We rent benchtop machines to small electronics assemblers and repair them ourselves.
Customers now ask for a desktop soldering robot with two tables, so that one can be loaded while the other is worked.

1. 400 robots a year, at a build cost of at most €3,000 each. One-off tooling must stay under €30,000.
2. Travel: 500 mm across, 300 mm on each table, 100 mm in height, and 360° of turn for the iron. Speeds: 500, 500 and 250 mm/s, and 720°/s.
3. Loads: 10 kg on each table, 3 kg of tool at the head.
4. Boards up to 180 × 230 mm, in nests that the customer makes.
5. The tip returns to a taught point within 0.1 mm and presses on a pad with no more than 7 N.
6. The iron's slope can be set from 10° to 30° off vertical without teaching the joints again.
7. Tip temperature up to 450 °C. Solder wire of 0.5 to 1.2 mm is fed at 50 mm/s from our reels: up to 75 mm across, 40 to 55 mm wide, bore 14 to 20 mm.
8. The tip is cleaned without the operator. Shop air is 0.6 MPa on an 8 mm hose.
9. Bench space is 1,000 × 750 mm, with 1,000 mm of height. Mass is at most 70 kg.
10. Supply is 230 V single phase, 500 W.
11. A hot tip must not drop when power fails or the stop button is pressed.
12. Flux and solder splashes land on the machine all day and must not reach its guides.
13. Our technicians repair on site with hand tools. The iron and every motor must come out without rewiring, and we want few kinds of spares.
14. The maker is a small machine builder with its own metal shop. It has no moulding, and its deburring tumbler takes only small pieces.

# The design

**What has to move**

I estimate 2 kg for an empty table, 8 kg for the whole head and 2 kg for its vertical slide. With the brief's loads, that makes 12 kg on a table, 11 kg across the beam and 5 kg in height. The slide needs 5 × 9.81 = 49 N just to stay up.

**A fixed bridge over two shuttles**

The head runs on a fixed bridge, and each table shuttles under it, so a finished board comes forward to the operator. A bridge that travels over fixed tables would move beam, columns, head and tool, about 24 kg against 12, and would need a drive on each side. A jointed arm needs reducers, which the €3,000 aim does not favour.

The two fixtures stand 254 mm apart, centre to centre. The temperature controller hangs upright outside the left column, and most other electrics lie in the base, so nothing else needs bench space.

A 20 mm steel plate of 650 × 490 mm would weigh 50 kg alone. Frame, columns and beam are therefore 6063 extrusions. With rigid joints, 75 N across the beam sways the two 35 × 110 mm columns by about 0.01 mm.

**One drive for four axes**

Both tables, the beam axis and the vertical axis share one drive: a 57 mm stepper of 1.2 N m, a 20-tooth pulley and a steel-corded belt 15 mm wide. This keeps the spares few: only the belt lengths differ, and the vertical motor adds a brake.

One turn moves 60 mm, so 500 mm/s needs only 500 rpm. A screw of 10 mm lead would need 3,000 rpm, where a stepper has little torque left. Servos would solve that at a higher price.

The pitch radius is 9.55 mm, so the motor holds about 125 N (1.2/0.00955). I count on 75 N at speed. Before friction, that gives a full table 75/12 = 6.3 m/s², the beam axis 75/11 = 6.8 m/s² and the vertical axis (75 − 49)/5 = 5.2 m/s². A full table then reaches 500 mm/s in about 20 mm.

**Keeping solder off the guides**

Each table runs on one 15 mm rail with two low blocks, under a cover strip that the saddle reaches round. The blocks are 16 mm high. A 24 mm block like the beam's on the 5 mm seat would reach 29 mm, and the strip's underside is at 28.7 mm. A 10 kg load at the fixture's edge gives 98 N × 0.113 m = 11 N m of roll, shared by two blocks with a catalogue moment of about 45 N m each.

On the beam, the carriage's arms come out through narrow slots above and below a fixed front cover.

**A hot tip that stays up**

The vertical motor has a spring-applied brake of 1 N m, which holds 1/0.00955 = 105 N against 49 N. A balancing spring would suit only one tool weight: between no tool and 3 kg the load changes by 29 N.

**Turning and tilting about the tip**

The tip lies on the turning axis, and the iron hangs on an arc centred on the tip. Apart from play in the arc's guide (point 6), neither turn nor slope then moves the taught point. The arc gives 5° to 35°.

A 42 mm stepper turns a hollow 42CrMo4 shaft through a 3:1 belt. The iron's 5 mm lead runs down the 6.35 mm bore and turns with it. The drive gives about 0.75 N m at speed. A 3 kg tool centred 100 mm off the axis has 0.03 kg m², so it takes 0.5 s to reach 720°/s.

The bearings must stay inside the head over 80 mm of downward travel, which leaves the tip 364 mm below the lower one. A newton sideways at the tip bends the 14.3 mm shaft by (364³ − 225³)/3EI = 0.03 mm, and its journal between the bearings adds 0.01 mm.

The iron floats 5 mm on a small ball guide. Its own 3 N (estimated) and a spring of 1.1 to 2.2 N press the tip down. At 35° that is 3 + 2.2/cos 35° = 5.7 N.

**Feeding wire from any reel**

The feeder rides on the head, so its tube follows only height, turn, slope and the iron's float. A 14 mm knurled roller of hardened steel at 410°/s feeds 50 mm/s. A bearing on a lever pinches the wire: 11.3 N of spring × 57/34 gives 19 N with the rollers shut, and more with wire between them. The needle is changed with the wire size.

Two cones, 12 to 22 mm across, centre the reel. It sits beside the head, where a 75 mm reel clears the cover by 9.5 mm.

**Dies yes, moulds no**

The tooling limit rules out moulded housings. Nine extrusion dies serve instead, and left and right columns share one. The extrusions' guide seats come 1 mm full and are milled true. Most brackets and panels are laser-cut, and the sheet covers are folded. Most pieces with seats or bores on several sides are milled from block.

Panels, columns and covers too large for the tumbler get their open cut edges broken 0.3 mm on the mill or router. The fixtures are phenolic laminate, which solder does not wet.

**Leads, assembly and repair**

Head leads climb the hollow left column and follow a 27-link chain along the beam. The iron and every motor have a keyed plug. The vertical motor's brake has a plug of its own, which fits no motor's socket.

Assembly starts with the base frame and deck, then the table modules, bridge and head. Iron, feeder, console, controller and cleaner follow. The electrics go in last, from below, on the bottom panel. Repairing them means putting the robot on trestles. That is the price of a clear bench. At 62 kg it needs a lifting table, not hands, and trestles that it cannot slide off.

**Check against the brief**

1. Cost and tooling: not costed. Steppers, the shared drive, extrusions and laser-cut plate serve them. Parts, labour and the nine dies must be priced before release.
2. Travel: 500, 300, 100 mm and 360° are there, but missed in part. Over the left half of the left table, cleaner, left column and controller case block some heights and turns. In the last 25 mm on the right, turns between −60° and −30° are barred, because a steeply tilted holder would meet the column. Base and beam must grow 25 mm to the right, with the buffer kept in place, to free these turns. The left would need 145 mm more, and 885 + 145 = 1,030 mm overruns the bench unless the controller case, 135 mm wide, moves behind its column. That makes the robot heavier and dearer, so we ask the buyer: may the left's limits stand? Speeds: to be tested.
3. Loads: the forces suffice on paper; to be tested.
4. Boards: size met. The corner stops leave 199 × 258 mm for a nest, and the tip reaches the whole board, within the limits in point 2.
5. Return within 0.1 mm: to be tested. The long shaft is the weak spot: 2.5 N sideways uses up the whole allowance, so the side pull of wire tube and iron lead must be worked out before release. Without encoders, a lost step shows only at homing. Pressing force: 5.7 N by calculation, to be tested.
6. Slope: range met, with 5° to 35°. Keeping taught points: missed on paper. Play of 0.03 mm in the 68 mm arc guide can shift the tip by 0.03 × 190/68 = 0.08 mm to either side, so two settings can differ by 0.17 mm, against 0.1 mm. The hanger's tongue needs springs that hold it against one side of the arc's groove.
7. Reels: met by geometry. The worst, 55 mm wide with a 14 mm bore, puts the nut's end at 94 mm on the 95 mm spindle. Feeding 0.5 to 1.2 mm wire at 50 mm/s, and 450 °C: to be tested.
8. Cleaning by an air jet, through a regulator and valve: to be tested. The shop air fits: the regulator has an 8 mm port and a range up to 0.8 MPa.
9. Size: met, at 885 × 649 × 878 mm with the head fully right, the tables back and the largest reel. The mains plug fits in the remaining depth. Mass: estimated at 62 kg, to be weighed.
10. Power: 24 V × 9.9 A is 238 W, or about 270 W from the mains. With 160 W for the iron that makes 430 W; to be tested.
11. Hot tip: the brake holds on paper, 105 N against 49 N. How far the tip sinks before the brake bites is to be tested.
12. Splashes: covers and block wipers are the only seals; to be tested. Missed at the iron's float guide: it starts 104 mm above the tip, is open at the sides and needs a cover.
13. Repair: met for iron and four motors, which unplug. The vertical motor is one of them only because its brake unplugs too: wired straight to the head's terminal block, it would need rewiring. Missed for the table motors and the electrics: they come out from below, which on site takes the lifting table and trestles as well as hand tools. Whether the technicians can bring these is for the buyer to say. On the four linear axes the idler comes off first, as the belt cannot pass the pulley's flanges. Without its belt the vertical slide would fall, so a steel prop, 10 mm across and 60 mm long, is first moved from its parking place in the head and screwed to the head's floor under the slide. The technician then pushes the slide down against the brake until it rests on the prop, with 105 − 49 = 56 N, or more with a lighter tool. Only then does the idler come off: from the top of its travel the slide would otherwise fall 56 mm on to the prop. The prop leaves 24 mm free above the idler. If the motor fails with the slide lower down, the technician pushes the slide up against the brake, with up to 105 + 49 = 154 N. The home switches on the tables and beam have leads that run back to the control card.
14. Maker's limits: met. No piece is moulded in-house.

**Next steps**

The model below does not have the longer base and beam yet.

1. Longer base and beam, buyer's answers: release waits for both. Deck, panels, console and covers must grow with base and beam on the right alone, and the buffer there needs a seat 25 mm longer.
2. Lifting gear: needed by the first build, but not for release. How table and trestles carry the base by its sides, and leave the bottom panel free to drop, is to be worked out.
3. Springs for the arc guide and a cover for the float guide: not in the model yet, and needed before release.

design.py (build123d, millimetres) builds the pieces and their assembly, and ends with product, the parts list, where each made piece names the folder of its shop programs. Its other words: bodies: what moves as one, the first standing still; joins: how the copies of a body hold; joints: a tree, each at 0 in the pose drawn; stops: copies that meet at the end of a range; loops: pins that close a linkage; couples: gears, screws, belts and cables; springs: their two ends; cables: drawn only; order: each copy with the way it comes from, and how far; show: about six seconds of the product at work; carries: the load of its use; yearly: how many are made in a year; spec: the ratings, loads, sizes and flows of such a product; drives: what moves each axis; tools: tool points with their payload. Part 1 of 5:

FILE: design.py
"""Benchtop twin-table soldering robot: X 500, two Y of 300, Z 100, R 360 degrees, wire feed."""
import math
from functools import cache

from build123d import *


RIGHT, LEFT, BACK, FRONT, UP, DOWN = (1, 0, 0), (-1, 0, 0), (0, 1, 0), (0, -1, 0), (0, 0, 1), (0, 0, -1)
CUT = Mode.SUBTRACT
PITCH = {3: 0.5, 4: 0.7, 5: 0.8, 6: 1, 8: 1.25}
CLEAR = {3: 3.4, 4: 4.5, 5: 5.5, 6: 6.6, 8: 9}
COUNTERBORE = {3: 6.2, 4: 7.8, 5: 9.5}
GA18, GA16, GA14, GA13, GA11 = 1.21, 1.52, 1.9, 2.28, 3.04  # stock sheet
PLATE_5, PLATE_6, PLATE_8, PLATE_10 = 4.76, 6.35, 7.94, 9.53  # stock plate
LEAD_IN, ALLOWANCE = 0.3, 1  # the allowance is extruded on to the guides' seats, and milled off
EDGE_BREAK = 0.3  # on the open cut edges of pieces that are too large to tumble


class Spots:
    """A pattern of holes: their mouths, and the way that the face looks."""

    def __init__(self, way, points):
        self.way, self.points = Vector(way), [Vector(p) for p in points]

    def deeper(self, depth):
        return Spots(self.way, [p - self.way * depth for p in self.points])

    def opposite(self, depth):
        """The same holes from the far face of a wall."""
        return Spots(-self.way, self.deeper(depth).points)

    def on(self, *frames):
        """The pattern as it lies in the frames' parent."""
        way = Plane(frames[0]).from_local_coords(self.way) - frames[0].position
        return Spots(way, [Plane(f).from_local_coords(p) for f in frames for p in self.points])

    def seats(self, *frames):
        return [f * Location(Plane(p, z_dir=self.way)) for f in frames or [Location()] for p in self.points]


def pairs(u, v):
    """The four corners of a centred rectangle of half sizes u and v."""
    return [(a * u, b * v) for a in (-1, 1) for b in (-1, 1)]


def frame(origin, x_dir, z_dir):
    return Location(Plane(origin, x_dir=x_dir, z_dir=z_dir))


# ---- Base. Datum: the bench, under the middle of the columns' front faces.
BASE_HALF, BASE_FRONT, BASE_REAR, BASE_LOW, DECK_TOP = 325, -355, 135, 20, 135
DECK_HALF, DECK_LOW = 301, DECK_TOP - PLATE_6
SIDE_IN, SIDE_WALL, SIDE_WEB = 295, 4, 13
LEDGE_IN, LEDGE_X, LEDGE_LOW, LEDGE_TOP = 265, 279, 22, 30
T_SLOTS, T_MOUTH, T_WIDE, T_LIP, T_DEEP = (43, 121), 9, 15, 2.5, 11
TOP_GROOVE = (307, 313, 132)
SIDE_PORTS = [(304, 60), (304, 104)]
CROSS_YS, CROSS_FLANGE, CROSS_WEB = (-320, 8), 17, 5
DRIVER_XS, WAY_Z = range(-240, 1, 48), 82
CROSS_WAYS = Spots(FRONT, [(x, -CROSS_WEB / 2, WAY_Z) for x in (*DRIVER_XS, 160, 240)])
CROSS_SCREWS = Spots(RIGHT, [(BASE_HALF - T_DEEP, y, z) for y in CROSS_YS for z in T_SLOTS])
CABLE_WAY = 24
HARNESS_LOW, HARNESS_HIGH = (55, WAY_Z), (70, 600)
FEET = Spots(DOWN, [(s * LEDGE_X, y, LEDGE_LOW) for s in (-1, 1) for y in (-300, 105)])
BOTTOM_SCREWS = Spots(DOWN, [(s * LEDGE_X, y, LEDGE_LOW - GA14) for s in (-1, 1) for y in (-260, -130, 45)])
BOTTOM_VENTS = [(x, -150) for x in range(-200, 201, 25)]
REAR_SCREWS = Spots(BACK, [(s * x, BASE_REAR + GA16, z) for s in (-1, 1) for x, z in SIDE_PORTS])
INLET_AT, FAN_AT, REGULATOR_AT = (250, 80), (30, 75), (-160, 85)
FAN_SCREWS = Spots(BACK, [(FAN_AT[0] + u, BASE_REAR + GA16, FAN_AT[1] + v) for u, v in pairs(25, 25)])
INLET_SCREWS = Spots(BACK, [(INLET_AT[0], BASE_REAR + GA16 + 3, INLET_AT[1] + v) for v in (-20, 20)])
REGULATOR_SCREWS = Spots(BACK, [(REGULATOR_AT[0] + u, BASE_REAR + GA16 + 3, REGULATOR_AT[1]) for u in (-26, 26)])
REAR_GROMMETS, REAR_GLAND = (Spots(BACK, [(x, BASE_REAR + GA16, 100) for x in xs]) for xs in ((-270, -245), (-220,)))
REAR_EARTH, CROSS_EARTH = Spots(FRONT, [(215, BASE_REAR + GA16, 45)]), Spots(BACK, [(200, CROSS_WEB / 2, 58)])
GROMMET_HOLE, CLINCH_HOLE, STUD_HOLE, STANDOFF_HOLE = 12.1, 4.2, 4, 7.1

# Console
CONSOLE = [(BASE_FRONT, DECK_TOP), (-375, DECK_TOP), (-417.5, 98), (-417.5, 75.5), (-405, 66), (-405, BASE_LOW), (BASE_FRONT, BASE_LOW)]
CONSOLE_HALF, CONSOLE_WALL, APRON = BASE_HALF - GA14, 3, CONSOLE[4][0]
CONSOLE_PORTS = [(-373, 128.5), (-411.5, 85.5), (-399, 26)]
BRACKET_Y = BASE_FRONT - PLATE_10 / 2
BRACKET_TAPS = [(BRACKET_Y, 106.5), (BRACKET_Y, 48.5)]
CAP_SCREWS = Spots(RIGHT, [(BASE_HALF, y, z) for y, z in CONSOLE_PORTS + BRACKET_TAPS])
TOP_SCREWS = Spots(UP, [(s * 313, BRACKET_Y, DECK_TOP) for s in (-1, 1)])
BRACKET_SCREWS = Spots(FRONT, [(s * x, BASE_FRONT - PLATE_10, z) for s in (-1, 1) for x, z in SIDE_PORTS])
SLOPE_MID = [(a + b) / 2 for a, b in zip(CONSOLE[1], CONSOLE[2])]
SLOPE_WAY = Vector(0, CONSOLE[2][1] - CONSOLE[1][1], CONSOLE[1][0] - CONSOLE[2][0]).normalized()
BUTTONS = Spots(SLOPE_WAY, [(x, *SLOPE_MID) for x in (-248, 42, 82, 121, 172, 273)])
STOP_BUTTON = Spots(SLOPE_WAY, [(224, *SLOPE_MID)])
APRON_Z, ROCKER_XS, ROCKER_CUT, PENDANT_X, SUB_D_CUT = 44, (161.5, 238), (28.5, 22), -247, (19.5, 11)
JACK_POSTS = Spots(FRONT, [(PENDANT_X + u, APRON, APRON_Z) for u in (-12.5, 12.5)])  # D-sub, shell size 1
SOCKET_SHELL, PLUG_SHELL, JACK_HIGH = 6.2, 5.9, 3.5  # shells to IEC 60807-3; low posts make up for the console's wall
CONSOLE_EARTH = Spots(UP, [(270, -378, BASE_LOW)])

STANDOFF = 10
PANEL_HALF, PANEL_FRONT, PANEL_REAR, PANEL_LOW = LEDGE_IN - 2, -300, -12, LEDGE_LOW - GA14 + STANDOFF
PANEL_TOP = PANEL_LOW + GA14
PANEL_SCREWS = Spots(UP, [(s * 250, y, PANEL_TOP) for s in (-1, 1) for y in (-285, -150)] + [(32, -24, PANEL_TOP)])
DRIVERS = [Pos(x, -75, PANEL_TOP) for x in DRIVER_XS]
DRIVER_SCREWS = Spots(UP, [(0, v, 3) for v in (-56, 56)])
SUPPLY, SUPPLY_SCREWS, SUPPLY_TAP = Pos(155, -75, PANEL_TOP), Spots(DOWN, [(u, v, 0) for u, v in pairs(75, 25)]), 3
RELAYS, (FUSES, EARTH_BAR) = ([Pos(x, y, PANEL_TOP) for y in (-225, -272)] for x in (60, 170))
WAYS, FUSES_HIGH, EARTH_BAR_HIGH = range(-21, 22, 6), 22, 12
FOOT_SCREWS = Spots(UP, [(u, 0, 3) for u in (-30, 30)])  # relays, fuse block, earth bar and terminal block
UNIT_SCREWS = Spots(UP, DRIVER_SCREWS.on(*DRIVERS).points + FOOT_SCREWS.on(*RELAYS, FUSES, EARTH_BAR).points)
EARTH_STUD = Spots(UP, [(245, -175, PANEL_LOW)])
CARD_SIZE, CARD_T = (160, 100), 1.6
CARD = Pos(-140, -225, PANEL_LOW + STANDOFF)
CARD_SCREWS = Spots(UP, [(u, v, CARD_T) for u in (-74, 0, 74) for v in (-44, 44)])
CARD_PLUGS = {  # first pins of the plugs: JST XH, but VH for supply and relays, and PH for the stop and ready contacts
    "x": (-64, 43), "z": (-46, 43), "r": (-28, 43), "feed": (13, 43), "y1": (31, 43), "y2": (49, 43),
    "pendant": (-64, -43), "y1 home": (-47, -43), "buttons": (-30, -43), "y2 home": (12, -43), "stop": (30, -43), "relay": (52, -43),
    "x home": (-74, -24), "valve": (-74, -9), "ready": (-74, 6), "head": (-74, 24), "fan": (68, 22), "supply": (64, -5)}

# ---- The belt drive of X, Y and Z: all. Datum: the pulley's axis on the floor beside the rail, x away from the idler.
DRIVE_WALL, CARRIAGE_SEAT = PLATE_10, 20
MM_PER_TURN, PULLEY_TEETH, PULLEY_D, FLANGE_D = 60, 20, 18.3, 25  # HTD 3M
BELT_LOW, BELT_WIDE, BELT_T = 2, 15, 1.2
MOTOR_FACE, MOTOR_FLANGE = -DRIVE_WALL - PLATE_5, 5
MOTOR_SCREWS = Spots(DOWN, [(u, v, MOTOR_FACE - MOTOR_FLANGE) for u, v in pairs(23.57, 23.57)])  # NEMA 23
MOUNT_SIZE, MOUNT_SLIDE, PULLEY_WAY = (90, 58), 4, 30
MOUNT_SCREWS = Spots(DOWN, [(u, v, MOTOR_FACE) for u, v in pairs(36.5, 18)])
PULLEY_SCREW = Spots(RIGHT, [(8.5, 0, -3.2)])
IDLER_LOW, IDLER_TOP, IDLER_SPACER, IDLER_RING, IDLER_SHIM = 0.5, 18.5, 3.5, 4, 1
IDLER_STACK = (0, IDLER_SPACER + IDLER_RING)  # two 695 bearings, each on a spacer, one on each side of the belt's middle
IDLER_SCREW = Spots(UP, [(0, 0, 2 * IDLER_STACK[1] + IDLER_SHIM)])
JAW_SIZE, JAW_LOW, JAW_GROOVE, JAW_GROOVES = (34, 8), 1.5, (1.8, 1.2), [3 * i for i in range(-5, 6)]
JAW_LUG, JAW_TOP, JAW_WINDOW = 15, 24, (19, 21)
JAW_TAPS = Spots(UP, [(u, 4.5, CARRIAGE_SEAT) for u in (-13.5, 13.5)])
BELT_PLATE, BELT_SQUEEZED, BELT_HEEL = (24, 4), 1.1, 2
BELT_SCREWS = Spots(FRONT, [(u, -BELT_SQUEEZED - BELT_PLATE[1], 19.5) for u in (-4.5, 4.5)])
BUFFER_D, BUFFER_LONG, BUFFER_SHORT, BUFFER_STUD = 15, 15, 12, 6
BUFFER_SEAT, BUFFER_FOOT, BUFFER_TOWER = Spots(LEFT, [(0, 0, 17.5)]), (30, 7), (14, 24)
BUFFER_SCREWS = Spots(UP, [(PLATE_10 / 2, v, BUFFER_FOOT[1]) for v in (-11, 11)])
SOCKET_57, SOCKET_42, PLUG_OUT, BRAKE_LONG = frame((0, 34.5, -42), RIGHT, BACK), frame((0, 24.5, -38), RIGHT, UP), 4, 35
SOCKET_BRAKE, BRAKE_PLUG = frame((0, 34.5, -75), RIGHT, BACK), (3.5, 2.5)  # narrower and higher than a motor's plug, so that neither fits the other's socket
SENSOR_SCREWS = Spots(UP, [(u, 0, 3) for u in (-9.5, 9.5)])
FLAG_SCREWS = Spots(DOWN, [(u, 7, CARRIAGE_SEAT - GA18) for u in (-5.5, 5.5)])
# Guides: rail width and height, depth of its counterbores, its screws; block width, length, height, clearance, half hole pitches
MGN9C = dict(rail=(9, 6.5), sink=3.5, m=3, block=(20, 28.9, 10, 2), holes=(5, 7.5), tap=3)
MGN12H = dict(rail=(12, 8), sink=4.5, m=3, block=(27, 45.4, 13, 3), holes=(10, 10), tap=3.5)
MGN15C = dict(rail=(15, 10), sink=4.5, m=3, block=(32, 42.1, 16, 4), holes=(10, 12.5), tap=4)
EGH15CA = dict(rail=(15, 12.5), sink=5.3, m=4, block=(34, 56.8, 24, 4.5), holes=(13, 13), tap=6)


def rail_screws(guide, pitch, count):
    return Spots(UP, [(pitch * (i - (count - 1) / 2), 0, guide["rail"][1] - guide["sink"]) for i in range(count)])


def block_taps(guide):
    return Spots(UP, [(u, v, guide["block"][2]) for u, v in pairs(*guide["holes"])])


def jaw(drive, along, side):
    """The toothed jaw inside one run of the belt."""
    return drive * Pos(along, side * PULLEY_D / 2) * Rot(0, 0, 90 + 90 * side)


# ---- Y modules. Datum: the module's centre line on the deck, level with the columns' front faces.
MODULES = [Pos(s * 127, 0, DECK_TOP) for s in (-1, 1)]
Y_RANGE, Y_HALF, Y_FRONT, Y_REAR, Y_HIGH = (-10, 290), 60, -355, 125, 31
Y_FLOOR, Y_SEAT, Y_SHOULDER, Y_WALL, Y_SKIRT, Y_COVER_LOW = DRIVE_WALL - PLATE_6, 5, 2, 10, 18, 28.7
Y_BODY_PORT, Y_COVER_PORT = (45.5, 3.7), (56.6, 21.4)
Y_END_HOLES = Spots(FRONT, [(s * x, 0, z) for x, z in (Y_BODY_PORT, Y_COVER_PORT) for s in (-1, 1)])
Y_ENDS, Y_END_TS = [Pos(0, Y_FRONT), Pos(0, Y_REAR) * Rot(0, 0, 180)], (GA11, PLATE_5)
Y_BODY_SCREWS = Spots(UP, [(-52.8, y, Y_FLOOR) for y in (-290, -100, 95)] + [(52.8, y, Y_FLOOR) for y in (-290, -160, -30)])
DECK_SCREWS = Spots(UP, [(m.position.X + s * 38, y + s * 11, DECK_TOP) for m in MODULES for y in CROSS_YS for s in (-1, 1)])
Y_RAIL, Y_RAIL_LONG, Y_RAIL_SCREWS = frame((0, -105, Y_SEAT), BACK, UP), 429, rail_screws(MGN15C, 40, 11)
Y_STOP, Y_REAR_BUFFER = frame((0, -335, Y_FLOOR), FRONT, UP), BUFFER_SEAT.on(frame((0, 0, Y_FLOOR), FRONT, UP))
Y_BELT_X, Y_SPAN, SADDLE_Y, SADDLE_LONG, SADDLE_RIB = 29.5, 420, -245, 121, 15
Y_DRIVE = frame((Y_BELT_X, 83, Y_FLOOR), BACK, UP)
Y_IDLER = Y_DRIVE * Pos(-Y_SPAN, 0)
Y_BLOCKS = [frame((0, SADDLE_Y + v, Y_SEAT), BACK, UP) for v in (-39, 39)]
Y_JAW_AHEAD = 5  # of the saddle's middle: the jaw stays off the drive pulley while the rear buffer gives
Y_JAW = jaw(Y_DRIVE, SADDLE_Y - Y_JAW_AHEAD - Y_DRIVE.position.Y, 1)
Y_FLAG, Y_SENSOR = (frame((-Y_BELT_X, SADDLE_Y + v, Y_FLOOR), BACK, UP) for v in (0, Y_RANGE[0]))
Y_LEAD_HOLE = Spots(UP, [(-Y_BELT_X, -285, Y_FLOOR)])
SADDLE_SEAT, SADDLE_TOP, CHEEK = Y_SEAT + MGN15C["block"][2], Y_COVER_LOW - 1, (61, 69, 6.5, 32)
TABLE_Y, TABLE_SIZE, TABLE_TOP = -235, (146, 230), CHEEK[3] + PLATE_8
TABLE_SCREWS = Spots(UP, [(u, SADDLE_Y + v, TABLE_TOP) for u, v in pairs(65, 40)])
TABLE = Pos(0, TABLE_Y, TABLE_TOP)
FIXTURE_SIZE, FIXTURE_T, NOTCH_WIDE, NOTCH_DEEP, NOTCH_R, GRID, FIXTURE_SINK = (226, 285), 10, 90, 38, 32, 40, 5
FIXTURE_SCREWS = Spots(UP, [(u, v, FIXTURE_T) for u, v in pairs(GRID, GRID)])
FIXTURE_SPARES = Spots(UP, [(0, v, FIXTURE_T) for v in (-GRID, 0, GRID)])
DOWELS = Spots(UP, [(u, 0, FIXTURE_T) for u in (-GRID, GRID)])
STOP_LEG, STOP_WIDE, STOP_HIGH, STOP_INSET = 41, 12, 10, 1.5
STOP_RELIEF, STOP_LEAD_IN = (STOP_WIDE + 2, 7), 1  # a board's square corner goes in
STOPS = [Pos(s * (FIXTURE_SIZE[0] / 2 - STOP_INSET), t * (FIXTURE_SIZE[1] / 2 - STOP_INSET), FIXTURE_T) * Rot(0, 0, a)
         for s, t, a in ((-1, -1, 0), (1, -1, 90), (1, 1, 180), (-1, 1, 270))]
STOP_SCREWS = Spots(DOWN, [(STOP_WIDE / 2, 30, -FIXTURE_T), (30, STOP_WIDE / 2, -FIXTURE_T)])

# ---- Columns (base datum) and beam. Beam datum: the middle of its front face.
COLUMN_OUT, COLUMN_DEEP, COLUMN_TOP, COLUMN_WALL, COLUMN_SEAT = 360, 110, 640 - GA14, 4, 6
COLUMN_WEBS, COLUMN_GROOVES, BOLT_YS = (33, 87), (32, 80), (23, 88)
COLUMN_FACE = 8  # the outer wall, which the beam's screws bear on
COLUMN_BOLTS = Spots(RIGHT, [(BASE_HALF + COLUMN_SEAT, y, z) for y in BOLT_YS for z in T_SLOTS])
COLUMN_CAP_SCREWS = Spots(UP, [(353, y, COLUMN_TOP + GA14) for y in COLUMN_WEBS])
PLUG_HOLE, NUT_BAR = 13, (82, 14)
HEATER_WAY = Spots(BACK, [(-342.5, COLUMN_DEEP, 520)])
BEAM = Pos(0, 0, 589)
BEAM_HALF, BEAM_LIP, BEAM_FLOOR, BEAM_BACK = 50, 45, 38, 106
BEAM_PORTS = [(26, 45), (48, 45), (68, 45), (104, 45), (26, -45), (48, -45), (104, -45)]
BEAM_SCREWS = Spots(RIGHT, [(COLUMN_OUT, y, z) for y, z in BEAM_PORTS]).on(BEAM)
X_COVER_HALF, X_COVER_T = 39, 5
X_COVER_SCREWS = Spots(FRONT, [(u, -X_COVER_T, v) for u, v in pairs(352, 16)])
X_RANGE, HEAD_X, X_CARRIAGE_X, X_SPAN, X_FLAG_Z = (-15, 485), -250, -235, 582, 33
X_RAIL, X_RAIL_LONG, X_RAIL_SCREWS = frame((0, BEAM_FLOOR, -21), RIGHT, FRONT), 630, rail_screws(EGH15CA, 60, 11)
X_BUFFER = Spots(LEFT, [(BASE_HALF, 11, 20)]).on(BEAM)
X_DRIVE = frame((275, BEAM_FLOOR, 10), RIGHT, FRONT)
X_IDLER = X_DRIVE * Pos(-X_SPAN, 0)
X_BLOCKS = [X_RAIL * Pos(X_CARRIAGE_X + u, 0) for u in (-30.5, 30.5)]
X_JAW_LEFT, X_FLAG_LEFT = 16, 40  # of the carriage's middle: the jaw stays off pulley and idler while the buffers give
X_JAW = jaw(X_DRIVE, X_CARRIAGE_X - X_JAW_LEFT - X_DRIVE.position.X, 1)
X_FLAG, X_SENSOR = (frame((X_CARRIAGE_X - X_FLAG_LEFT + u, BEAM_FLOOR, X_FLAG_Z), LEFT, FRONT) for u in (0, X_RANGE[0]))
X_LEAD_HOLE = Spots(FRONT, [(-312, BEAM_FLOOR, X_FLAG_Z)])
X_CARRIAGE_FRONT, X_ARM, X_PAD, X_PAD_BACK = 6, (X_COVER_HALF + 1, BEAM_LIP - 1), 55, -1
HATCH_WINDOW, HATCH = (226, -21, 40), (210, 324, -34, 48)
HATCH_SCREWS = Spots(BACK, [(x, COLUMN_DEEP + GA16, z) for x, z in ((217, 32), (217, -27), (317, -27))])
CHAIN_Y, CHAIN_WIDE, CHAIN_HIGH, CHAIN_R, CHAIN_PITCH, CHAIN_START = 71, 38, 20, 40, 28, -268
CHAIN_RESTING, CHAIN_ROLLING = 12, 15  # links that always lie on the beam, and links that roll
CHAIN_TURN, CHAIN_CAMBER, CHAIN_PLAY = 40, 1.1, 1  # degrees from link to link: in the bend, in the upper run, and on to the stops
CHAIN_PIN = CHAIN_START + CHAIN_RESTING * CHAIN_PITCH
CHAIN_SCREWS = Spots(UP, [(CHAIN_START + 10, CHAIN_Y + v, BEAM_HALF + 2.5) for v in (-11.5, 11.5)])
CHAIN_AT = BEAM * Pos(0, CHAIN_Y, BEAM_HALF + CHAIN_HIGH / 2)
CHAIN_WAY = (-308, -272, 55, 87)

# ---- Head. Datum: the back plate's rear face, in the middle of the cover's lower edge.
HEAD = Pos(HEAD_X, -16, 524)
HEAD_HALF, HEAD_DEEP, HEAD_HIGH, HEAD_R, HEAD_IN, MOTOR_BOX = 60, 100, 323, 5, 58.4, (238, 99)
HEAD_SCREWS = Spots(FRONT, [(x, -PLATE_10, BEAM.position.Z - HEAD.position.Z + v) for x in (-34, 46) for v in (-48, 48)])
HEAD_SINK = 5.2
HEAD_COVER_SCREWS = Spots(RIGHT, [(HEAD_HALF, -PLATE_10 / 2, z) for z in (11, 90, 285)])
LID_SCREWS = Spots(UP, [(x, -PLATE_10 / 2, HEAD_HIGH) for x in (-24, 18.5)])
FLOOR_SCREWS = LID_SCREWS.opposite(HEAD_HIGH)
BOX_SCREWS = Spots(RIGHT, [(HEAD_HALF, y, HEAD_HIGH - PLATE_6 / 2) for y in (15, 55)])
Z_RANGE, R_X, R_Y, Z_SPAN, Z_JAW_Z, Z_FLAG_Z = (-80, 20), -11, -73, 244.5, 178, 165
Z_RAIL, Z_RAIL_LONG, Z_RAIL_SCREWS = frame((R_X, -PLATE_10, 121), UP, FRONT), 210, rail_screws(MGN12H, 25, 8)
Z_STOP, Z_BUFFER = frame((R_X, -PLATE_10, 235), UP, FRONT), Spots(UP, [(R_X, -32, PLATE_6)])
Z_DRIVE = frame((18.5, -PLATE_10, 268.5), UP, FRONT)
Z_IDLER = Z_DRIVE * Pos(-Z_SPAN, 0)
Z_BLOCKS = [frame((R_X, -PLATE_10, z), UP, FRONT) for z in (125, 177)]
Z_JAW = jaw(Z_DRIVE, Z_JAW_Z - Z_DRIVE.position.Z, -1)
Z_FLAG, Z_SENSOR = (frame((-37, -PLATE_10, Z_FLAG_Z + w), UP, FRONT) for w in (0, Z_RANGE[1]))
SLIDE, SLIDE_BACK, SLIDE_FRONT, SLIDE_SINK = (-50, 54, 102, 200), -PLATE_10 - CARRIAGE_SEAT, -PLATE_10 - CARRIAGE_SEAT - 12, 6
HEAD_WAY, SHAFT_WAY = Spots(FRONT, [(-40, -PLATE_10, 232)]), 34
PROP_AT, PROP_D, PROP_LONG = (-50, -75), 10, 60
PROP_SCREWS = Spots(DOWN, [(*PROP_AT, 0), (42, -35.5, 0)])  # where the prop is parked, and where it holds the slide up while the belt is off
JUNCTION = frame((-38, 0, 279), UP, BACK)
CHAIN_TOP = BEAM.position.Z + BEAM_HALF + CHAIN_HIGH + 2 * CHAIN_R - HEAD.position.Z
CHAIN_END_Y, CHAIN_END_LONG, CHAIN_END_TAP = CHAIN_Y - HEAD.position.Y, 40, 7.5
CHAIN_END = Pos(HEAD_X + CHAIN_END_LONG, 0, 2 * CHAIN_R) * Rot(0, 180, 0)
CHAIN_END_SCREWS = Spots(UP, [(20, CHAIN_END_Y + v, CHAIN_TOP + 5 + GA13) for v in (-11.5, 11.5)])
CHAIN_END_TAPS = CHAIN_END_SCREWS.deeper(GA13).on((CHAIN_AT * CHAIN_END).inverse() * HEAD)
CHAIN_BRACKET_SCREWS = Spots(BACK, [(x, GA13, 188) for x in (8, 32)])

# R axis: all but the shaft. Datum: its axis, level with the head's datum.
R_UNIT = Pos(R_X, R_Y)
R_RANGE, R_RATIO, R_SPAN = (-180, 180), 3, 43.1  # GT2, 20 to 60 teeth, belt 170
R_HOUSING, R_HALF, R_EAR, R_EAR_T, R_BORE, R_SEAT = (96, 154), 16, 28, 7, 24.02, 99
# Two 6901 bearings. A wave spring under the motor plate preloads both with 67 N, while retaining compound cures in their seats.
R_RING, R_WAVE = 6, 1.6
R_RINGS = (R_SEAT, R_HOUSING[1] - R_WAVE - R_RING)
R_BACK = SLIDE_FRONT - R_Y
R_HOUSING_SCREWS = Spots(FRONT, [(u, R_BACK - R_EAR_T, z) for u in (-23, 23) for z in (110, 146)])
R_CAP_SCREWS = Spots(UP, [(u, v, R_HOUSING[1] + GA11) for u, v in pairs(13, 13)])
NEMA17_TAPS, NEMA17_TAP = Spots(UP, [(u, v, 0) for u, v in pairs(15.5, 15.5)]), 4.5  # NEMA 17
R_MOTOR = Pos(R_SPAN, 0, R_HOUSING[1])
R_PULLEY_Z, R_FLAG_Z, R_FLAG_R = 159.5, 176.4, 24.5
R_SENSOR = frame((0, R_BACK, R_FLAG_Z + GA18 / 2), RIGHT, FRONT)
R_SHAFT_D, R_HOLLOW = 14.287, 6.35  # tube of 9/16 by 1/4 inch
R_JOURNAL, R_LOW, R_STUB, R_TOP, R_WINDOW = 12, -71, -37, 186, (-28, -8)
R_PULLEY_SCREW, R_PINION_SCREW = Spots(RIGHT, [(11.5, 0, R_PULLEY_Z + 13)]), Spots(RIGHT, [(R_SPAN + 6, 0, R_PULLEY_Z + 12.5)])

# ---- Iron. Datum: the tip, on the R axis.
TIP_Z, R_POSE, TILT_POSE, TILT_RANGE = -262, 10, 5, (0, 30)
WRIST = HEAD * R_UNIT * Pos(0, 0, TIP_Z) * Rot(0, 0, R_POSE)
IRON = WRIST * Rot(-TILT_POSE, 0, 0)
SHAFT = HEAD * R_UNIT * Rot(0, 0, R_POSE + 90)  # its flat, window and pin hole look to the wrist's rear
CLAMP_LOW, CLAMP_TOP, CLAMP_HALF, CLAMP_GAP, CLAMP_CAP, CLAMP_REAR = R_STUB - TIP_Z - 15, R_STUB - TIP_Z, 17, 0.5, 11, 23
CLAMP_MID = (CLAMP_LOW + CLAMP_TOP) / 2
CLAMP_SCREWS = Spots(FRONT, [(u, -CLAMP_CAP, CLAMP_MID) for u in (-11, 11)])
HANGER_SCREWS = Spots(LEFT, [(-CLAMP_HALF, y, CLAMP_MID + w) for y, w in ((10.8, -4), (10.8, 4), (19.5, -4))])
HANGER_DOWELS = Spots(RIGHT, [(CLAMP_HALF, y, CLAMP_MID + w) for y, w in ((4, -4), (19.5, 4))])
CLOCK_PIN, PIN_TIGHT, PIN_SLIP = Spots(BACK, [(0, CLAMP_REAR, CLAMP_MID)]), 2.98, 3.02
HANGER_X, HANGER_SPAN, HANGER_BAND = CLAMP_HALF + 6, (-24, 44), 19
TONGUE_WIDE, TONGUE_DEEP, TONGUE_PLAY = 12, 1.5, 0.03  # the hanger's curved tongue runs in a groove of the arc
ARC_X, ARC_T, ARC_IN, ARC_OUT, ARC_END, ARC_TONGUE, ARC_LAP = HANGER_X + 0.2, 9.5, 178, 203, 43, 32, 5.3
SLOT_R, SLOT_WIDE, SLOT_TRACK, SLOT_ANGLES = (ARC_IN + ARC_OUT) / 2, 4.2, 8, (0, 5.5)
TICKS, TICK_WIDE, TICK_DEEP = [2.5 * i for i in range(2, 17)], 0.85, 0.3
SLOT_SCREWS = Spots(RIGHT, [(ARC_X + ARC_T - 3, -SLOT_R * math.sin(math.radians(a)), SLOT_R * math.cos(math.radians(a))) for a in SLOT_ANGLES])
ADJUSTER_X, ADJUSTER = ARC_X + ARC_LAP, (0, 38, 98, 203)
TONGUE_SCREWS = Spots(LEFT, [(ARC_X + TONGUE_DEEP, y, 189.5) for y in (11, 25)])
# The iron floats on a small ball guide between adjusting plate and post, and lands with its own 3 N and a spring's 1 to 2 N
FLOAT_RANGE, FLOAT_Y, FLOAT_CHANNEL, FLOAT_LET_IN, FLOAT_ROOM = (0, 5), 17, (1.2, 160), 1, 0.3
FLOAT = frame((ADJUSTER_X + FLOAT_CHANNEL[0] - MGN9C["block"][2], FLOAT_Y, 131.5), UP, RIGHT)
FLOAT_RAIL_LONG, FLOAT_RAIL_SCREWS = 55, rail_screws(MGN9C, 20, 3)
POST_SCREWS = block_taps(MGN9C).on(FLOAT).deeper(FLOAT_CHANNEL[0] - PLATE_5)
ADJUSTER_HOLES = Spots(RIGHT, [(ADJUSTER_X + PLATE_5, q.Y, q.Z) for q in FLOAT_RAIL_SCREWS.on(FLOAT).points[::2]])
IRON_POST, GRIP_LOW, GRIP_TOP, IRON_NECK, IRON_FRONT, IRON_LONG = (8, 2, 32, 163), 80, 90, 12, -15, 166
POST_FACE, FLOAT_STOP, FLOAT_POCKET = FLOAT.position.X + FLOAT_LET_IN, IRON_POST[3] + FLOAT_RANGE[1], 14
FLOAT_SCREW = Spots(UP, [(12.5, 7.5, FLOAT_STOP + PLATE_6)])  # it sets the tip's height on the arc's centre
FLOAT_STOP_SCREWS = Spots(LEFT, [(IRON_POST[0], y, FLOAT_STOP + PLATE_6 / 2) for y in (15, 27)])
GRIP_SCREWS, CENTRING_HOLE = Spots(DOWN, [(14, y, GRIP_LOW) for y in (9, 25)]), 5.5  # the clamp shifts 0.75 each way, to set the tip on the R axis
PINCH_SCREW = Spots(RIGHT, [(10, -10.5, (GRIP_LOW + GRIP_TOP) / 2)])
BARREL_D, BARREL_LOW, BARREL_CONE, BARREL_TOP, BARREL_THREAD = 17, 9, 22, 78, 8
ROD_AT, ROD_D, LINK, SWIVEL_AT = (-24, 10), 5, (-43, -17, 5, 15, 32, 42), (-36, 37)
ROD_SCREW = Spots(LEFT, [(-31, ROD_AT[1], (GRIP_LOW + GRIP_TOP) / 2)])
LINK_SCREWS = Spots(RIGHT, [(LINK[1], ROD_AT[1], SWIVEL_AT[1])]), Spots(LEFT, [(LINK[0], ROD_AT[1], SWIVEL_AT[1])])
NEEDLE_WAY = Vector(SWIVEL_AT[0], 0, SWIVEL_AT[1]).normalized()
SWIVEL, SWIVEL_HEAD, NEEDLE_D = frame((SWIVEL_AT[0], 0, SWIVEL_AT[1]), NEEDLE_WAY, FRONT), (10, -5, 6.5), 4

# ---- Wire feeder (head datum)
FEEDER_PLATE, FEEDER_Y = (60.5, 135, 132, 334), -22
ARM_LEVELS, ARM_BACK = (137.5, 172), 8
ARM_SCREWS = Spots(BACK, [(x, ARM_BACK, 0) for x in (28, 48)])
FEEDER_PLATE_SCREWS = Spots(FRONT, [(x, FEEDER_Y, 0) for x in (67, 128.5)])
ARMS = [Pos(0, 0, z) for z in ARM_LEVELS]
FEEDER, FEEDER_R = (62, 128, -99, 164, 244), 5
CHEEK_XS = (FEEDER[0] + PLATE_6 / 2, FEEDER[1] - PLATE_6 / 2)
CHEEK_SCREWS = Spots(BACK, [(x, FEEDER_Y + PLATE_6, z) for x in CHEEK_XS for z in (195, 232)])
FEEDER_COVER_SCREWS = Spots(FRONT, [(x, FEEDER[2], z) for x in CHEEK_XS for z in (190, 225)])
FEEDER_VENTS, FEEDER_NOTCHES = [(x, z) for x in (81, 92, 103, 112) for z in (203, 218)], ((79, 90), (110, 116))
ROLLER_Y, ROLLER_Z, ROLLER_D, WIRE_X = -76, 199, 14, 143
WIRE_Y, PINCH_Y = ROLLER_Y - ROLLER_D / 2 - 0.4, ROLLER_Y - ROLLER_D / 2 - 6.5
FEED_MOTOR = frame((FEEDER[1] - PLATE_6, ROLLER_Y, ROLLER_Z), UP, RIGHT)
ROLLER_SCREW = Spots(UP, [(134, ROLLER_Y, ROLLER_Z + 6)])
LEVER_X, PIVOT, LEVER_LOW, TIE_Z, LEVER_RANGE = FEEDER[1] + 1.6, (-92, 233), 171, 176, (0, 3)
PINCH_AXIS = Spots(RIGHT, [(LEVER_X + PLATE_5, PINCH_Y, ROLLER_Z)])
PIVOT_AXIS = Spots(RIGHT, [(FEEDER[1], *PIVOT)])
OUTLET = (148, -87, -66, 166, 187)
OUTLET_SCREWS = Spots(RIGHT, [(OUTLET[0], -72, z) for z in (169.5, 182)])
OUTLET_SET_SCREW = Spots(RIGHT, [(OUTLET[0], WIRE_Y, TIE_Z)])
TAB_Y, TAB_ARM, TAB_EAR, TAB_NECK, TAB_PAD = -91.5, (169, 177), TIE_Z + 4, (81, 89), (99, 143, 163)
TIE_SCREW = Spots(FRONT, [(LEVER_X + PLATE_5 / 2, TAB_Y - GA13, TIE_Z)])
TIE_SEAT = Spots(BACK, [(LEVER_X + PLATE_5 / 2, OUTLET[2], TIE_Z)])
GUIDE_POSTS, GUIDE_LONG = Spots(RIGHT, [(FEEDER[1], WIRE_Y, z) for z in (220, 237)]), 18
RUNOUT_SCREW = Spots(RIGHT, [(FEEDER[1] + 3, -68, 229)])
SOCKET_PLATE, SOCKET_FOOT, FEEDER_SOCKET = (-48, -24, 144, 191), (-60, 163), Spots(RIGHT, [(FEEDER[1] + GA16, -41, 177)])
SOCKET_PLATE_SCREWS = Spots(RIGHT, [(FEEDER[1] + GA16, y, z) for y, z in ((-30, 184), (-44, 166), (-30, 151), (-55, 151))])
CHEEK_HOLES = Spots(RIGHT, [(FEEDER[1], -34, z) for z in (198, 223)])
FEEDER_WAYS = Spots(FRONT, [(88, FEEDER_Y, 186), (106, FEEDER_Y, ROLLER_Z)])
SPOOL = frame((107, FEEDER_Y, 316), RIGHT, FRONT)
SPOOL_D, SPOOL_FROM, SPOOL_TO, SPOOL_MOUTH, SPOOL_RING, COIL_D, COLLAR_D, COLLAR_TO = 68, 4, 73, (23, 6), 29, 50, 15, 79
SPOOL_BORE, CONE = 19, (12, 22)  # two cones centre reels of 13 to 21 bore and 35 to 63 width
CONE_RIMS, CONE_LONG = (SPOOL_FROM + SPOOL_MOUTH[1] - 0.5, SPOOL_TO - SPOOL_MOUTH[1] + 0.5), (CONE[1] - CONE[0]) / 2

# ---- Temperature controller and tip cleaner (base datum)
CASE, CASE_R = (-495, -COLUMN_OUT, -28, 125, 170, 507), 1.5
CASE_SCREWS = Spots(LEFT, [(CASE[0], y, z) for y in (-8, 105) for z in (CASE[4] + 11, CASE[5] - 11)])
STRAP, STRAP_LEVELS, STRAP_BAR = (-9, 119, 312, 433), (323, 422), 14
STRAP_BOLTS = Spots(RIGHT, [(-BASE_HALF + PLATE_5, y, z) for y in (-3, COLUMN_DEEP + 3) for z in STRAP_LEVELS])
STRAP_SLOTS = [(65, 391, 34, 8, 90), (65, 357, 16, 12, 90), (52, 342, 16, 5, 90), *[(71, z, 20, 5, 0) for z in STRAP_LEVELS]]  # y, z, length, width, turn
PID, PID_CUT, HEATER_ROCKER = frame((-428, CASE[2], 421.5), RIGHT, FRONT), (62, 75), frame((-392, CASE[2], 274), UP, FRONT)
CASE_VENTS = [(x, z) for x in (-470, -450, -430, -410) for z in (290, 440)]
CASE_SIDE_VENTS = [(y, z) for y in range(0, 99, 14) for z in (240, 440)]
CASE_EARTHS = Spots(UP, [(-382, y, CASE[4]) for y in (-12, 16)]), Spots(FRONT, [(-440, CASE[3], 350)])
CASE_GROMMET, CASE_GLANDS = (Spots(BACK, [(-385, CASE[3], z) for z in zs]) for zs in ((375,), (350, 470)))
TRANSFORMER, SSR = Pos(-430, 75, CASE[4] + GA16), Pos(-430, 2, CASE[4] + GA16)
TRANSFORMER_SCREWS, SSR_SCREWS = Spots(UP, [(u, v, 3) for u, v in pairs(40, 36)]), Spots(UP, [(u, 0, 3) for u in (-24, 24)])
CLEANER, CLEANER_MOUTH, CLEANER_STEP = (-305, -250, -107, 32, DECK_TOP, 216), (-298, -260, -99, -56), -48
CLEANER_SCREWS = Spots(UP, [(-282, y, DECK_TOP + GA16) for y in (-40, -20)])
CLEANER_LID_SCREWS = Spots(UP, [(-268, y, CLEANER[5] + GA16) for y in (-30, 20)])
VALVE = frame((-278, CLEANER[3] - GA16, 176), RIGHT, FRONT)
VALVE_SCREWS = Spots(DOWN, [(0, v, 0) for v in (6, 22)])
VALVE_WAYS = Spots(BACK, [(-278, CLEANER[3], z) for z in (152, 166)])
AIR_WAY = Spots(DOWN, [(-266, -30, DECK_TOP)])
DECK_BUSHES = Spots(DOWN, [(q.X, q.Y, DECK_LOW) for q in Y_LEAD_HOLE.on(*MODULES).points] + [(-276, -222, DECK_LOW)])
TRAY, TRAY_TOP = (CLEANER[0] - GA16 - CASE_R, -252, -105, CLEANER_STEP - 0.5, 18), CLEANER[5] - 2
TRAY_KNOB = Spots(LEFT, [(TRAY[0], (TRAY[2] + TRAY[3]) / 2, 159)])
NOZZLE_X, NOZZLE_Y, NOZZLE_Z, HOLDER = -276, -133, 212, (11, -140, 190, 199)
HOLDER_SCREWS = Spots(FRONT, [(NOZZLE_X + u, HOLDER[1], (HOLDER[2] + HOLDER[3]) / 2) for u in (-7, 7)])
HOLDER_SET_SCREW = Spots(FRONT, [(NOZZLE_X, HOLDER[1], (HOLDER[2] + HOLDER[3]) / 2)])
NOZZLE_POST, NOZZLE_POST_LONG, NOZZLE_DIP = frame((NOZZLE_X, NOZZLE_Y, NOZZLE_Z), BACK, UP), 40, 10


# ---- Features
def across(way, at):
    """The sketch plane square to an axis: its coordinates are (y, z), (x, z) or (x, y)."""
    return {RIGHT: Plane.YZ.offset(at), BACK: Plane.XZ.offset(-at), UP: Plane.XY.offset(at)}[way]


def prism(section, way, start, end, mode=Mode.ADD):
    extrude(across(way, start) * section, amount=end - start, dir=way, mode=mode)


def rect(u0, u1, v0, v1, r=0, mode=Mode.ADD):
    with Locations(((u0 + u1) / 2, (v0 + v1) / 2)):
        RectangleRounded(abs(u1 - u0), abs(v1 - v0), r, mode=mode) if r else Rectangle(abs(u1 - u0), abs(v1 - v0), mode=mode)


def dots(points, d, mode=Mode.ADD):
    with Locations(*points):
        Circle(d / 2, mode=mode)


def round_corners(sketch, points, r):
    fillet([v for v in sketch.vertices() if any(math.dist((v.X, v.Y), p) < 0.01 for p in points)], r)


def pad(u0, u1, v0, v1, r=0):
    with BuildSketch() as s:
        rect(u0, u1, v0, v1, r)
    return s.sketch


def bent(outside, t, r):
    """The section of a sheet of thickness t that is bent square to the left at each corner of its outside."""
    normals = [Vector(a[1] - b[1], b[0] - a[0]).normalized() * t for a, b in zip(outside, outside[1:])]
    shifts = [normals[0], *(a + b for a, b in zip(normals, normals[1:])), normals[-1]]
    inside = [(p[0] + s.X, p[1] + s.Y) for p, s in zip(outside, shifts)]
    with BuildSketch() as s:
        Polygon(*outside, *inside[::-1], align=None)
        round_corners(s, inside[1:-1], r)
        round_corners(s, outside[1:-1], r + t)
    return s.sketch


def block(x0, x1, y0, y1, z0, z1, mode=Mode.ADD):
    with Locations(((x0 + x1) / 2, (y0 + y1) / 2, (z0 + z1) / 2)):
        Box(abs(x1 - x0), abs(y1 - y0), abs(z1 - z0), mode=mode)


def holes(spots, d, depth, mode=CUT):
    with Locations(*spots.seats()):
        Cylinder(d / 2, depth, align=(Align.CENTER, Align.CENTER, Align.MAX), mode=mode)


def bosses(spots, d, high):
    holes(spots.deeper(-high), d, high, Mode.ADD)


def tapped(spots, m, depth):
    """Blind threads, with the tap drill's run-out below them."""
    holes(spots, m, depth)
    holes(spots, round(m - PITCH[m], 1), depth + 3 * PITCH[m])


def flared(spots, d, mouth):
    with Locations(*spots.seats()):
        Cone(d / 2, mouth / 2, (mouth - d) / 2, align=(Align.CENTER, Align.CENTER, Align.MAX), mode=CUT)


def countersunk(spots, m, depth):
    holes(spots, CLEAR[m], depth)
    flared(spots, CLEAR[m], 2.24 * m)


def counterbored(spots, m, depth, sink):
    holes(spots, CLEAR[m], depth)
    holes(spots, COUNTERBORE[m], sink)


def turned(profile, mode=Mode.ADD):
    """Revolves a list of (diameter, z) about Z."""
    with BuildSketch(Plane.XZ) as s:
        Polygon(*[(d / 2, z) for d, z in profile], align=None)
    revolve(s.sketch, Axis.Z, mode=mode)


def tube(bore, d, low, top, edge=0):
    """The profile of a ring, with broken outer edges."""
    outside = [(d - 2 * edge, low), (d, low + edge), (d, top - edge), (d - 2 * edge, top)] if edge else [(d, low), (d, top)]
    return [(bore, low), *outside, (bore, top)]


def mirrored(spots):
    """The pattern on the robot's other side."""
    return Spots((-spots.way.X, spots.way.Y, spots.way.Z), [(-p.X, p.Y, p.Z) for p in spots.points])


def half(spots, side):
    return Spots(spots.way, [p for p in spots.points if p.X * side > 0])


def level(spots, **at):
    """The pattern moved along its axes on to the face at x, y or z."""
    return Spots(spots.way, [(at.get("x", p.X), at.get("y", p.Y), at.get("z", p.Z)) for p in spots.points])


def axis(at, way=UP):
    return Spots(way, [at.position if isinstance(at, Location) else at])


def drive_holes(drive, idler, start, depth):
    """What a wall needs for the belt drive: the pulley's way, and threads for the motor mount and the idler."""
    holes(axis((0, 0, -start)).on(drive), PULLEY_WAY, depth)
    holes(MOUNT_SCREWS.deeper(PLATE_5).on(drive), 4, depth)
    holes(axis((0, 0, -start)).on(idler), 5, depth)


# ---- Base
def side_section():
    hollow_top = DECK_LOW - SIDE_WALL
    with BuildSketch() as s:
        rect(SIDE_IN, BASE_HALF, BASE_LOW, DECK_TOP)
        rect(LEDGE_IN, SIDE_IN, LEDGE_LOW, LEDGE_TOP)
        rect(SIDE_IN, DECK_HALF, DECK_LOW, DECK_TOP, mode=CUT)
        rect(SIDE_IN + SIDE_WALL, BASE_HALF - SIDE_WALL, BASE_LOW + SIDE_WALL, hollow_top, 1, CUT)
        for z in T_SLOTS:
            rect(SIDE_IN, BASE_HALF, z - SIDE_WEB / 2, z + SIDE_WEB / 2)
            rect(BASE_HALF - T_DEEP - SIDE_WALL, BASE_HALF, z - T_WIDE / 2 - SIDE_WALL, z + T_WIDE / 2 + SIDE_WALL)
            rect(BASE_HALF - T_DEEP, BASE_HALF - T_LIP, z - T_WIDE / 2, z + T_WIDE / 2, mode=CUT)
            rect(BASE_HALF - T_LIP, BASE_HALF, z - T_MOUTH / 2, z + T_MOUTH / 2, mode=CUT)
        rect(*TOP_GROOVE, DECK_TOP, mode=CUT)
        dots(SIDE_PORTS, 12)
        dots(SIDE_PORTS, 4.2, CUT)
    return s.sketch


def make_right_side():
    with BuildPart() as p:
        prism(side_section(), BACK, BASE_FRONT, BASE_REAR)
        holes(CROSS_SCREWS, CLEAR[5], BASE_HALF - T_DEEP - SIDE_IN)
        holes(half(BRACKET_SCREWS, 1).deeper(PLATE_10), 5, 13)
        holes(half(REAR_SCREWS, 1).deeper(GA16), 5, 13)
        holes(half(FEET, 1), 8, LEDGE_TOP - LEDGE_LOW)
        holes(half(BOTTOM_SCREWS, 1).deeper(GA14), 4, LEDGE_TOP - LEDGE_LOW)
    return p.part


def make_left_side():
    right = make_right_side()
    with BuildPart() as p:
        mirror(right, about=Plane.YZ)
        holes(axis((-BASE_HALF, *HARNESS_LOW), LEFT), CABLE_WAY, BASE_HALF - SIDE_IN)
    return p.part


def cross_section():
    ports = [(0, z) for z in T_SLOTS]
    with BuildSketch() as s:
        rect(-CROSS_WEB / 2, CROSS_WEB / 2, LEDGE_TOP, DECK_LOW)
        rect(-CROSS_FLANGE, CROSS_FLANGE, LEDGE_TOP, LEDGE_TOP + CROSS_WEB)
        rect(-CROSS_FLANGE, CROSS_FLANGE, DECK_LOW - 6, DECK_LOW)
        dots(ports, 12)
        dots(ports, 4.2, CUT)
    return s.sketch


def make_cross_member():
    with BuildPart() as p:
        prism(cross_section(), RIGHT, -SIDE_IN, SIDE_IN)
        ends = Spots(RIGHT, [(SIDE_IN, 0, z) for z in T_SLOTS])
        holes(ends, 5, 16)
        holes(mirrored(ends), 5, 16)
        holes(CROSS_WAYS, CABLE_WAY, CROSS_WEB)
        holes(CROSS_EARTH, 4, CROSS_WEB)
        holes(Spots(UP, [(q.X, q.Y - CROSS_YS[1], DECK_LOW) for q in DECK_SCREWS.points if q.Y > CROSS_YS[0] / 2]), 4, 6)
    return p.part


def make_deck():
    with BuildPart() as p:
        block(-DECK_HALF + 0.3, DECK_HALF - 0.3, BASE_FRONT, BASE_REAR, DECK_LOW, DECK_TOP)
        countersunk(DECK_SCREWS, 4, PLATE_6)
        for module in MODULES:
            drive_holes(module * Y_DRIVE, module * Y_IDLER, Y_FLOOR, PLATE_6)
            holes(Y_BODY_SCREWS.deeper(Y_FLOOR).on(module), 4, PLATE_6)
            holes(level(BUFFER_SCREWS.on(module * Y_STOP), z=DECK_TOP), 4, PLATE_6)
            holes(level(SENSOR_SCREWS.on(module * Y_SENSOR), z=DECK_TOP), 3, PLATE_6)
        holes(CLEANER_SCREWS.deeper(GA16), 4, PLATE_6)
        holes(DECK_BUSHES, GROMMET_HOLE, PLATE_6)
        holes(level(AIR_WAY, z=DECK_LOW), 18, PLATE_6)
    return p.part


def make_bottom_panel():
    with BuildPart() as p:
        with BuildSketch(across(UP, LEDGE_LOW - GA14)):
            rect(-SIDE_IN + 1, SIDE_IN - 1, BASE_FRONT + 0.5, BASE_REAR - 0.5, 2)
            with Locations(*BOTTOM_VENTS):
                SlotOverall(90, 4, rotation=90, mode=CUT)
            with Locations(*[(math.copysign(SIDE_IN, q.X), q.Y) for q in FEET.points]):
                RectangleRounded(66, 34, 8, mode=CUT)
        extrude(amount=GA14)
        holes(level(PANEL_SCREWS, z=LEDGE_LOW), STANDOFF_HOLE, GA14)
        holes(BOTTOM_SCREWS, CLEAR[4], GA14)
    return p.part

def make_electrical_panel():
    with BuildPart() as p:
        with BuildSketch(across(UP, PANEL_LOW)):
            rect(-PANEL_HALF, PANEL_HALF, PANEL_FRONT, PANEL_REAR, 3)
            with Locations(*[(x, -155) for x in range(-200, 201, 80)]):
                SlotOverall(60, 14, mode=CUT)
        extrude(amount=GA14)
        holes(PANEL_SCREWS, CLEAR[4], GA14)
        holes(SUPPLY_SCREWS.on(SUPPLY).deeper(-GA14), CLEAR[4], GA14)
        holes(level(UNIT_SCREWS, z=PANEL_TOP), CLINCH_HOLE, GA14)
        holes(level(CARD_SCREWS.on(CARD), z=PANEL_TOP), CLINCH_HOLE, GA14)
        holes(level(EARTH_STUD, z=PANEL_TOP), STUD_HOLE, GA14)
    return p.part


def make_rear_panel():
    with BuildPart() as p:
        with BuildSketch(across(BACK, BASE_REAR + GA16)):
            rect(-BASE_HALF, BASE_HALF, BASE_LOW, DECK_TOP, 2)
            with Locations(INLET_AT):
                RectangleRounded(28.5, 31.5, 2, mode=CUT)
            for v, long in ((-21, 30), (-14, 44), (-7, 52), (0, 55), (7, 52), (14, 44), (21, 30)):
                with Locations((FAN_AT[0], FAN_AT[1] + v)):
                    SlotOverall(long, 4, mode=CUT)
        extrude(amount=GA16)
        holes(REAR_SCREWS, CLEAR[5], GA16)
        holes(FAN_SCREWS, CLEAR[4], GA16)
        holes(INLET_SCREWS.deeper(3), CLEAR[3], GA16)
        holes(REGULATOR_SCREWS.deeper(3), CLEAR[3], GA16)
        holes(REAR_GROMMETS, GROMMET_HOLE, GA16)
        holes(REAR_GLAND, GROMMET_HOLE, GA16)
        holes(REAR_EARTH.deeper(-GA16), STUD_HOLE, GA16)
    return p.part


def console_outline():
    with BuildSketch() as s:
        Polygon(*CONSOLE, align=None)
        round_corners(s, CONSOLE[1:-1], 1.5)
    return s.sketch


def console_section():
    outline = console_outline()
    with BuildSketch() as room:
        Polygon((0, DECK_TOP), *CONSOLE[1:-1], (0, BASE_LOW), align=None)
        offset(amount=-CONSOLE_WALL, kind=Kind.INTERSECTION)
    with BuildSketch() as s:
        add(outline)
        add(room.sketch, mode=CUT)
        dots(CONSOLE_PORTS, 7.5)
    return s.sketch


def console_windows():
    with BuildSketch() as s:
        with Locations(*[(x, APRON_Z) for x in ROCKER_XS]):
            RectangleRounded(*ROCKER_CUT, 1.7)
        with Locations((PENDANT_X, APRON_Z)):
            RectangleRounded(*SUB_D_CUT, 2.5)
    return s.sketch


def make_console():
    with BuildPart() as p:
        prism(console_section(), RIGHT, -CONSOLE_HALF, CONSOLE_HALF)
        ends = Spots(RIGHT, [(CONSOLE_HALF, y, z) for y, z in CONSOLE_PORTS])
        tapped(ends, 3, 8)
        tapped(mirrored(ends), 3, 8)
        countersunk(TOP_SCREWS, 3, CONSOLE_WALL)
        holes(BUTTONS, 19.5, CONSOLE_WALL)
        holes(STOP_BUTTON, 16.5, CONSOLE_WALL)
        holes(JACK_POSTS, 3.1, CONSOLE_WALL)
        holes(CONSOLE_EARTH.deeper(-CONSOLE_WALL), STUD_HOLE, CONSOLE_WALL)
        prism(console_windows(), BACK, APRON, APRON + CONSOLE_WALL, CUT)
    return p.part


def make_console_cap():
    with BuildPart() as p:
        prism(console_outline(), RIGHT, -GA14, 0)
        holes(level(CAP_SCREWS, x=0), CLEAR[3], GA14)
    return p.part


def make_console_bracket():
    with BuildPart() as p:
        prism(pad(SIDE_IN + 1, CONSOLE_HALF, 38, DECK_TOP - CONSOLE_WALL, 1), BACK, BASE_FRONT - PLATE_10, BASE_FRONT)
        holes(half(BRACKET_SCREWS, 1), CLEAR[5], PLATE_10)
        tapped(Spots(RIGHT, [(CONSOLE_HALF, y, z) for y, z in BRACKET_TAPS]), 3, 8)
        tapped(half(TOP_SCREWS, 1).deeper(CONSOLE_WALL), 3, 8)
    return p.part


def make_nut_bar():
    with BuildPart() as p:
        prism(pad(-NUT_BAR[0] / 2, NUT_BAR[0] / 2, -NUT_BAR[1] / 2, NUT_BAR[1] / 2, 1), RIGHT, -PLATE_6, 0)
        holes(Spots(RIGHT, [(0, y - sum(BOLT_YS) / 2, 0) for y in BOLT_YS]), 6, PLATE_6)
    return p.part


def make_controller_card():
    with BuildPart() as p:
        with BuildSketch():
            Rectangle(*CARD_SIZE)
        extrude(amount=CARD_T)
        holes(CARD_SCREWS, 3.2, CARD_T)
    return p.part


# ---- The belt drive
def make_motor_mount():
    with BuildPart() as p:
        with BuildSketch(across(UP, MOTOR_FACE)):
            RectangleRounded(*MOUNT_SIZE, 3)
            Circle(38.4 / 2, mode=CUT)
            with Locations(*[(q.X, q.Y) for q in MOUNT_SCREWS.points]):
                SlotCenterToCenter(MOUNT_SLIDE, CLEAR[4], mode=CUT)
        extrude(amount=PLATE_5)
        holes(MOTOR_SCREWS.deeper(MOTOR_FLANGE), 4, PLATE_5)
    return p.part


IDLER_BUSH = tube(5.1, 7.5, 0, IDLER_SPACER)


def make_idler_spacer():
    with BuildPart() as p:
        turned(IDLER_BUSH)
    return p.part


def lugged(long, top):
    """A jaw or its plate from the side: the lug stands over the belt's edge, and takes the two screws."""
    with BuildSketch() as s:
        rect(-long / 2, long / 2, JAW_LOW, top)
        rect(-JAW_LUG / 2, JAW_LUG / 2, JAW_LOW, JAW_TOP)
        round_corners(s, [(u * JAW_LUG / 2, top) for u in (-1, 1)], 1.7)
    return s.sketch


def make_belt_jaw():
    wide, deep = JAW_GROOVE
    with BuildPart() as p:
        prism(lugged(JAW_SIZE[0], CARRIAGE_SEAT), BACK, 0, JAW_SIZE[1])
        with BuildSketch():
            with Locations(*[(u, 0) for u in JAW_GROOVES]):
                SlotOverall(2 * deep, wide, rotation=90)  # HTD 3M
        extrude(amount=JAW_TOP, mode=CUT)
        tapped(JAW_TAPS, 3, 10)
        holes(level(BELT_SCREWS, y=0), 3, JAW_SIZE[1])
    return p.part
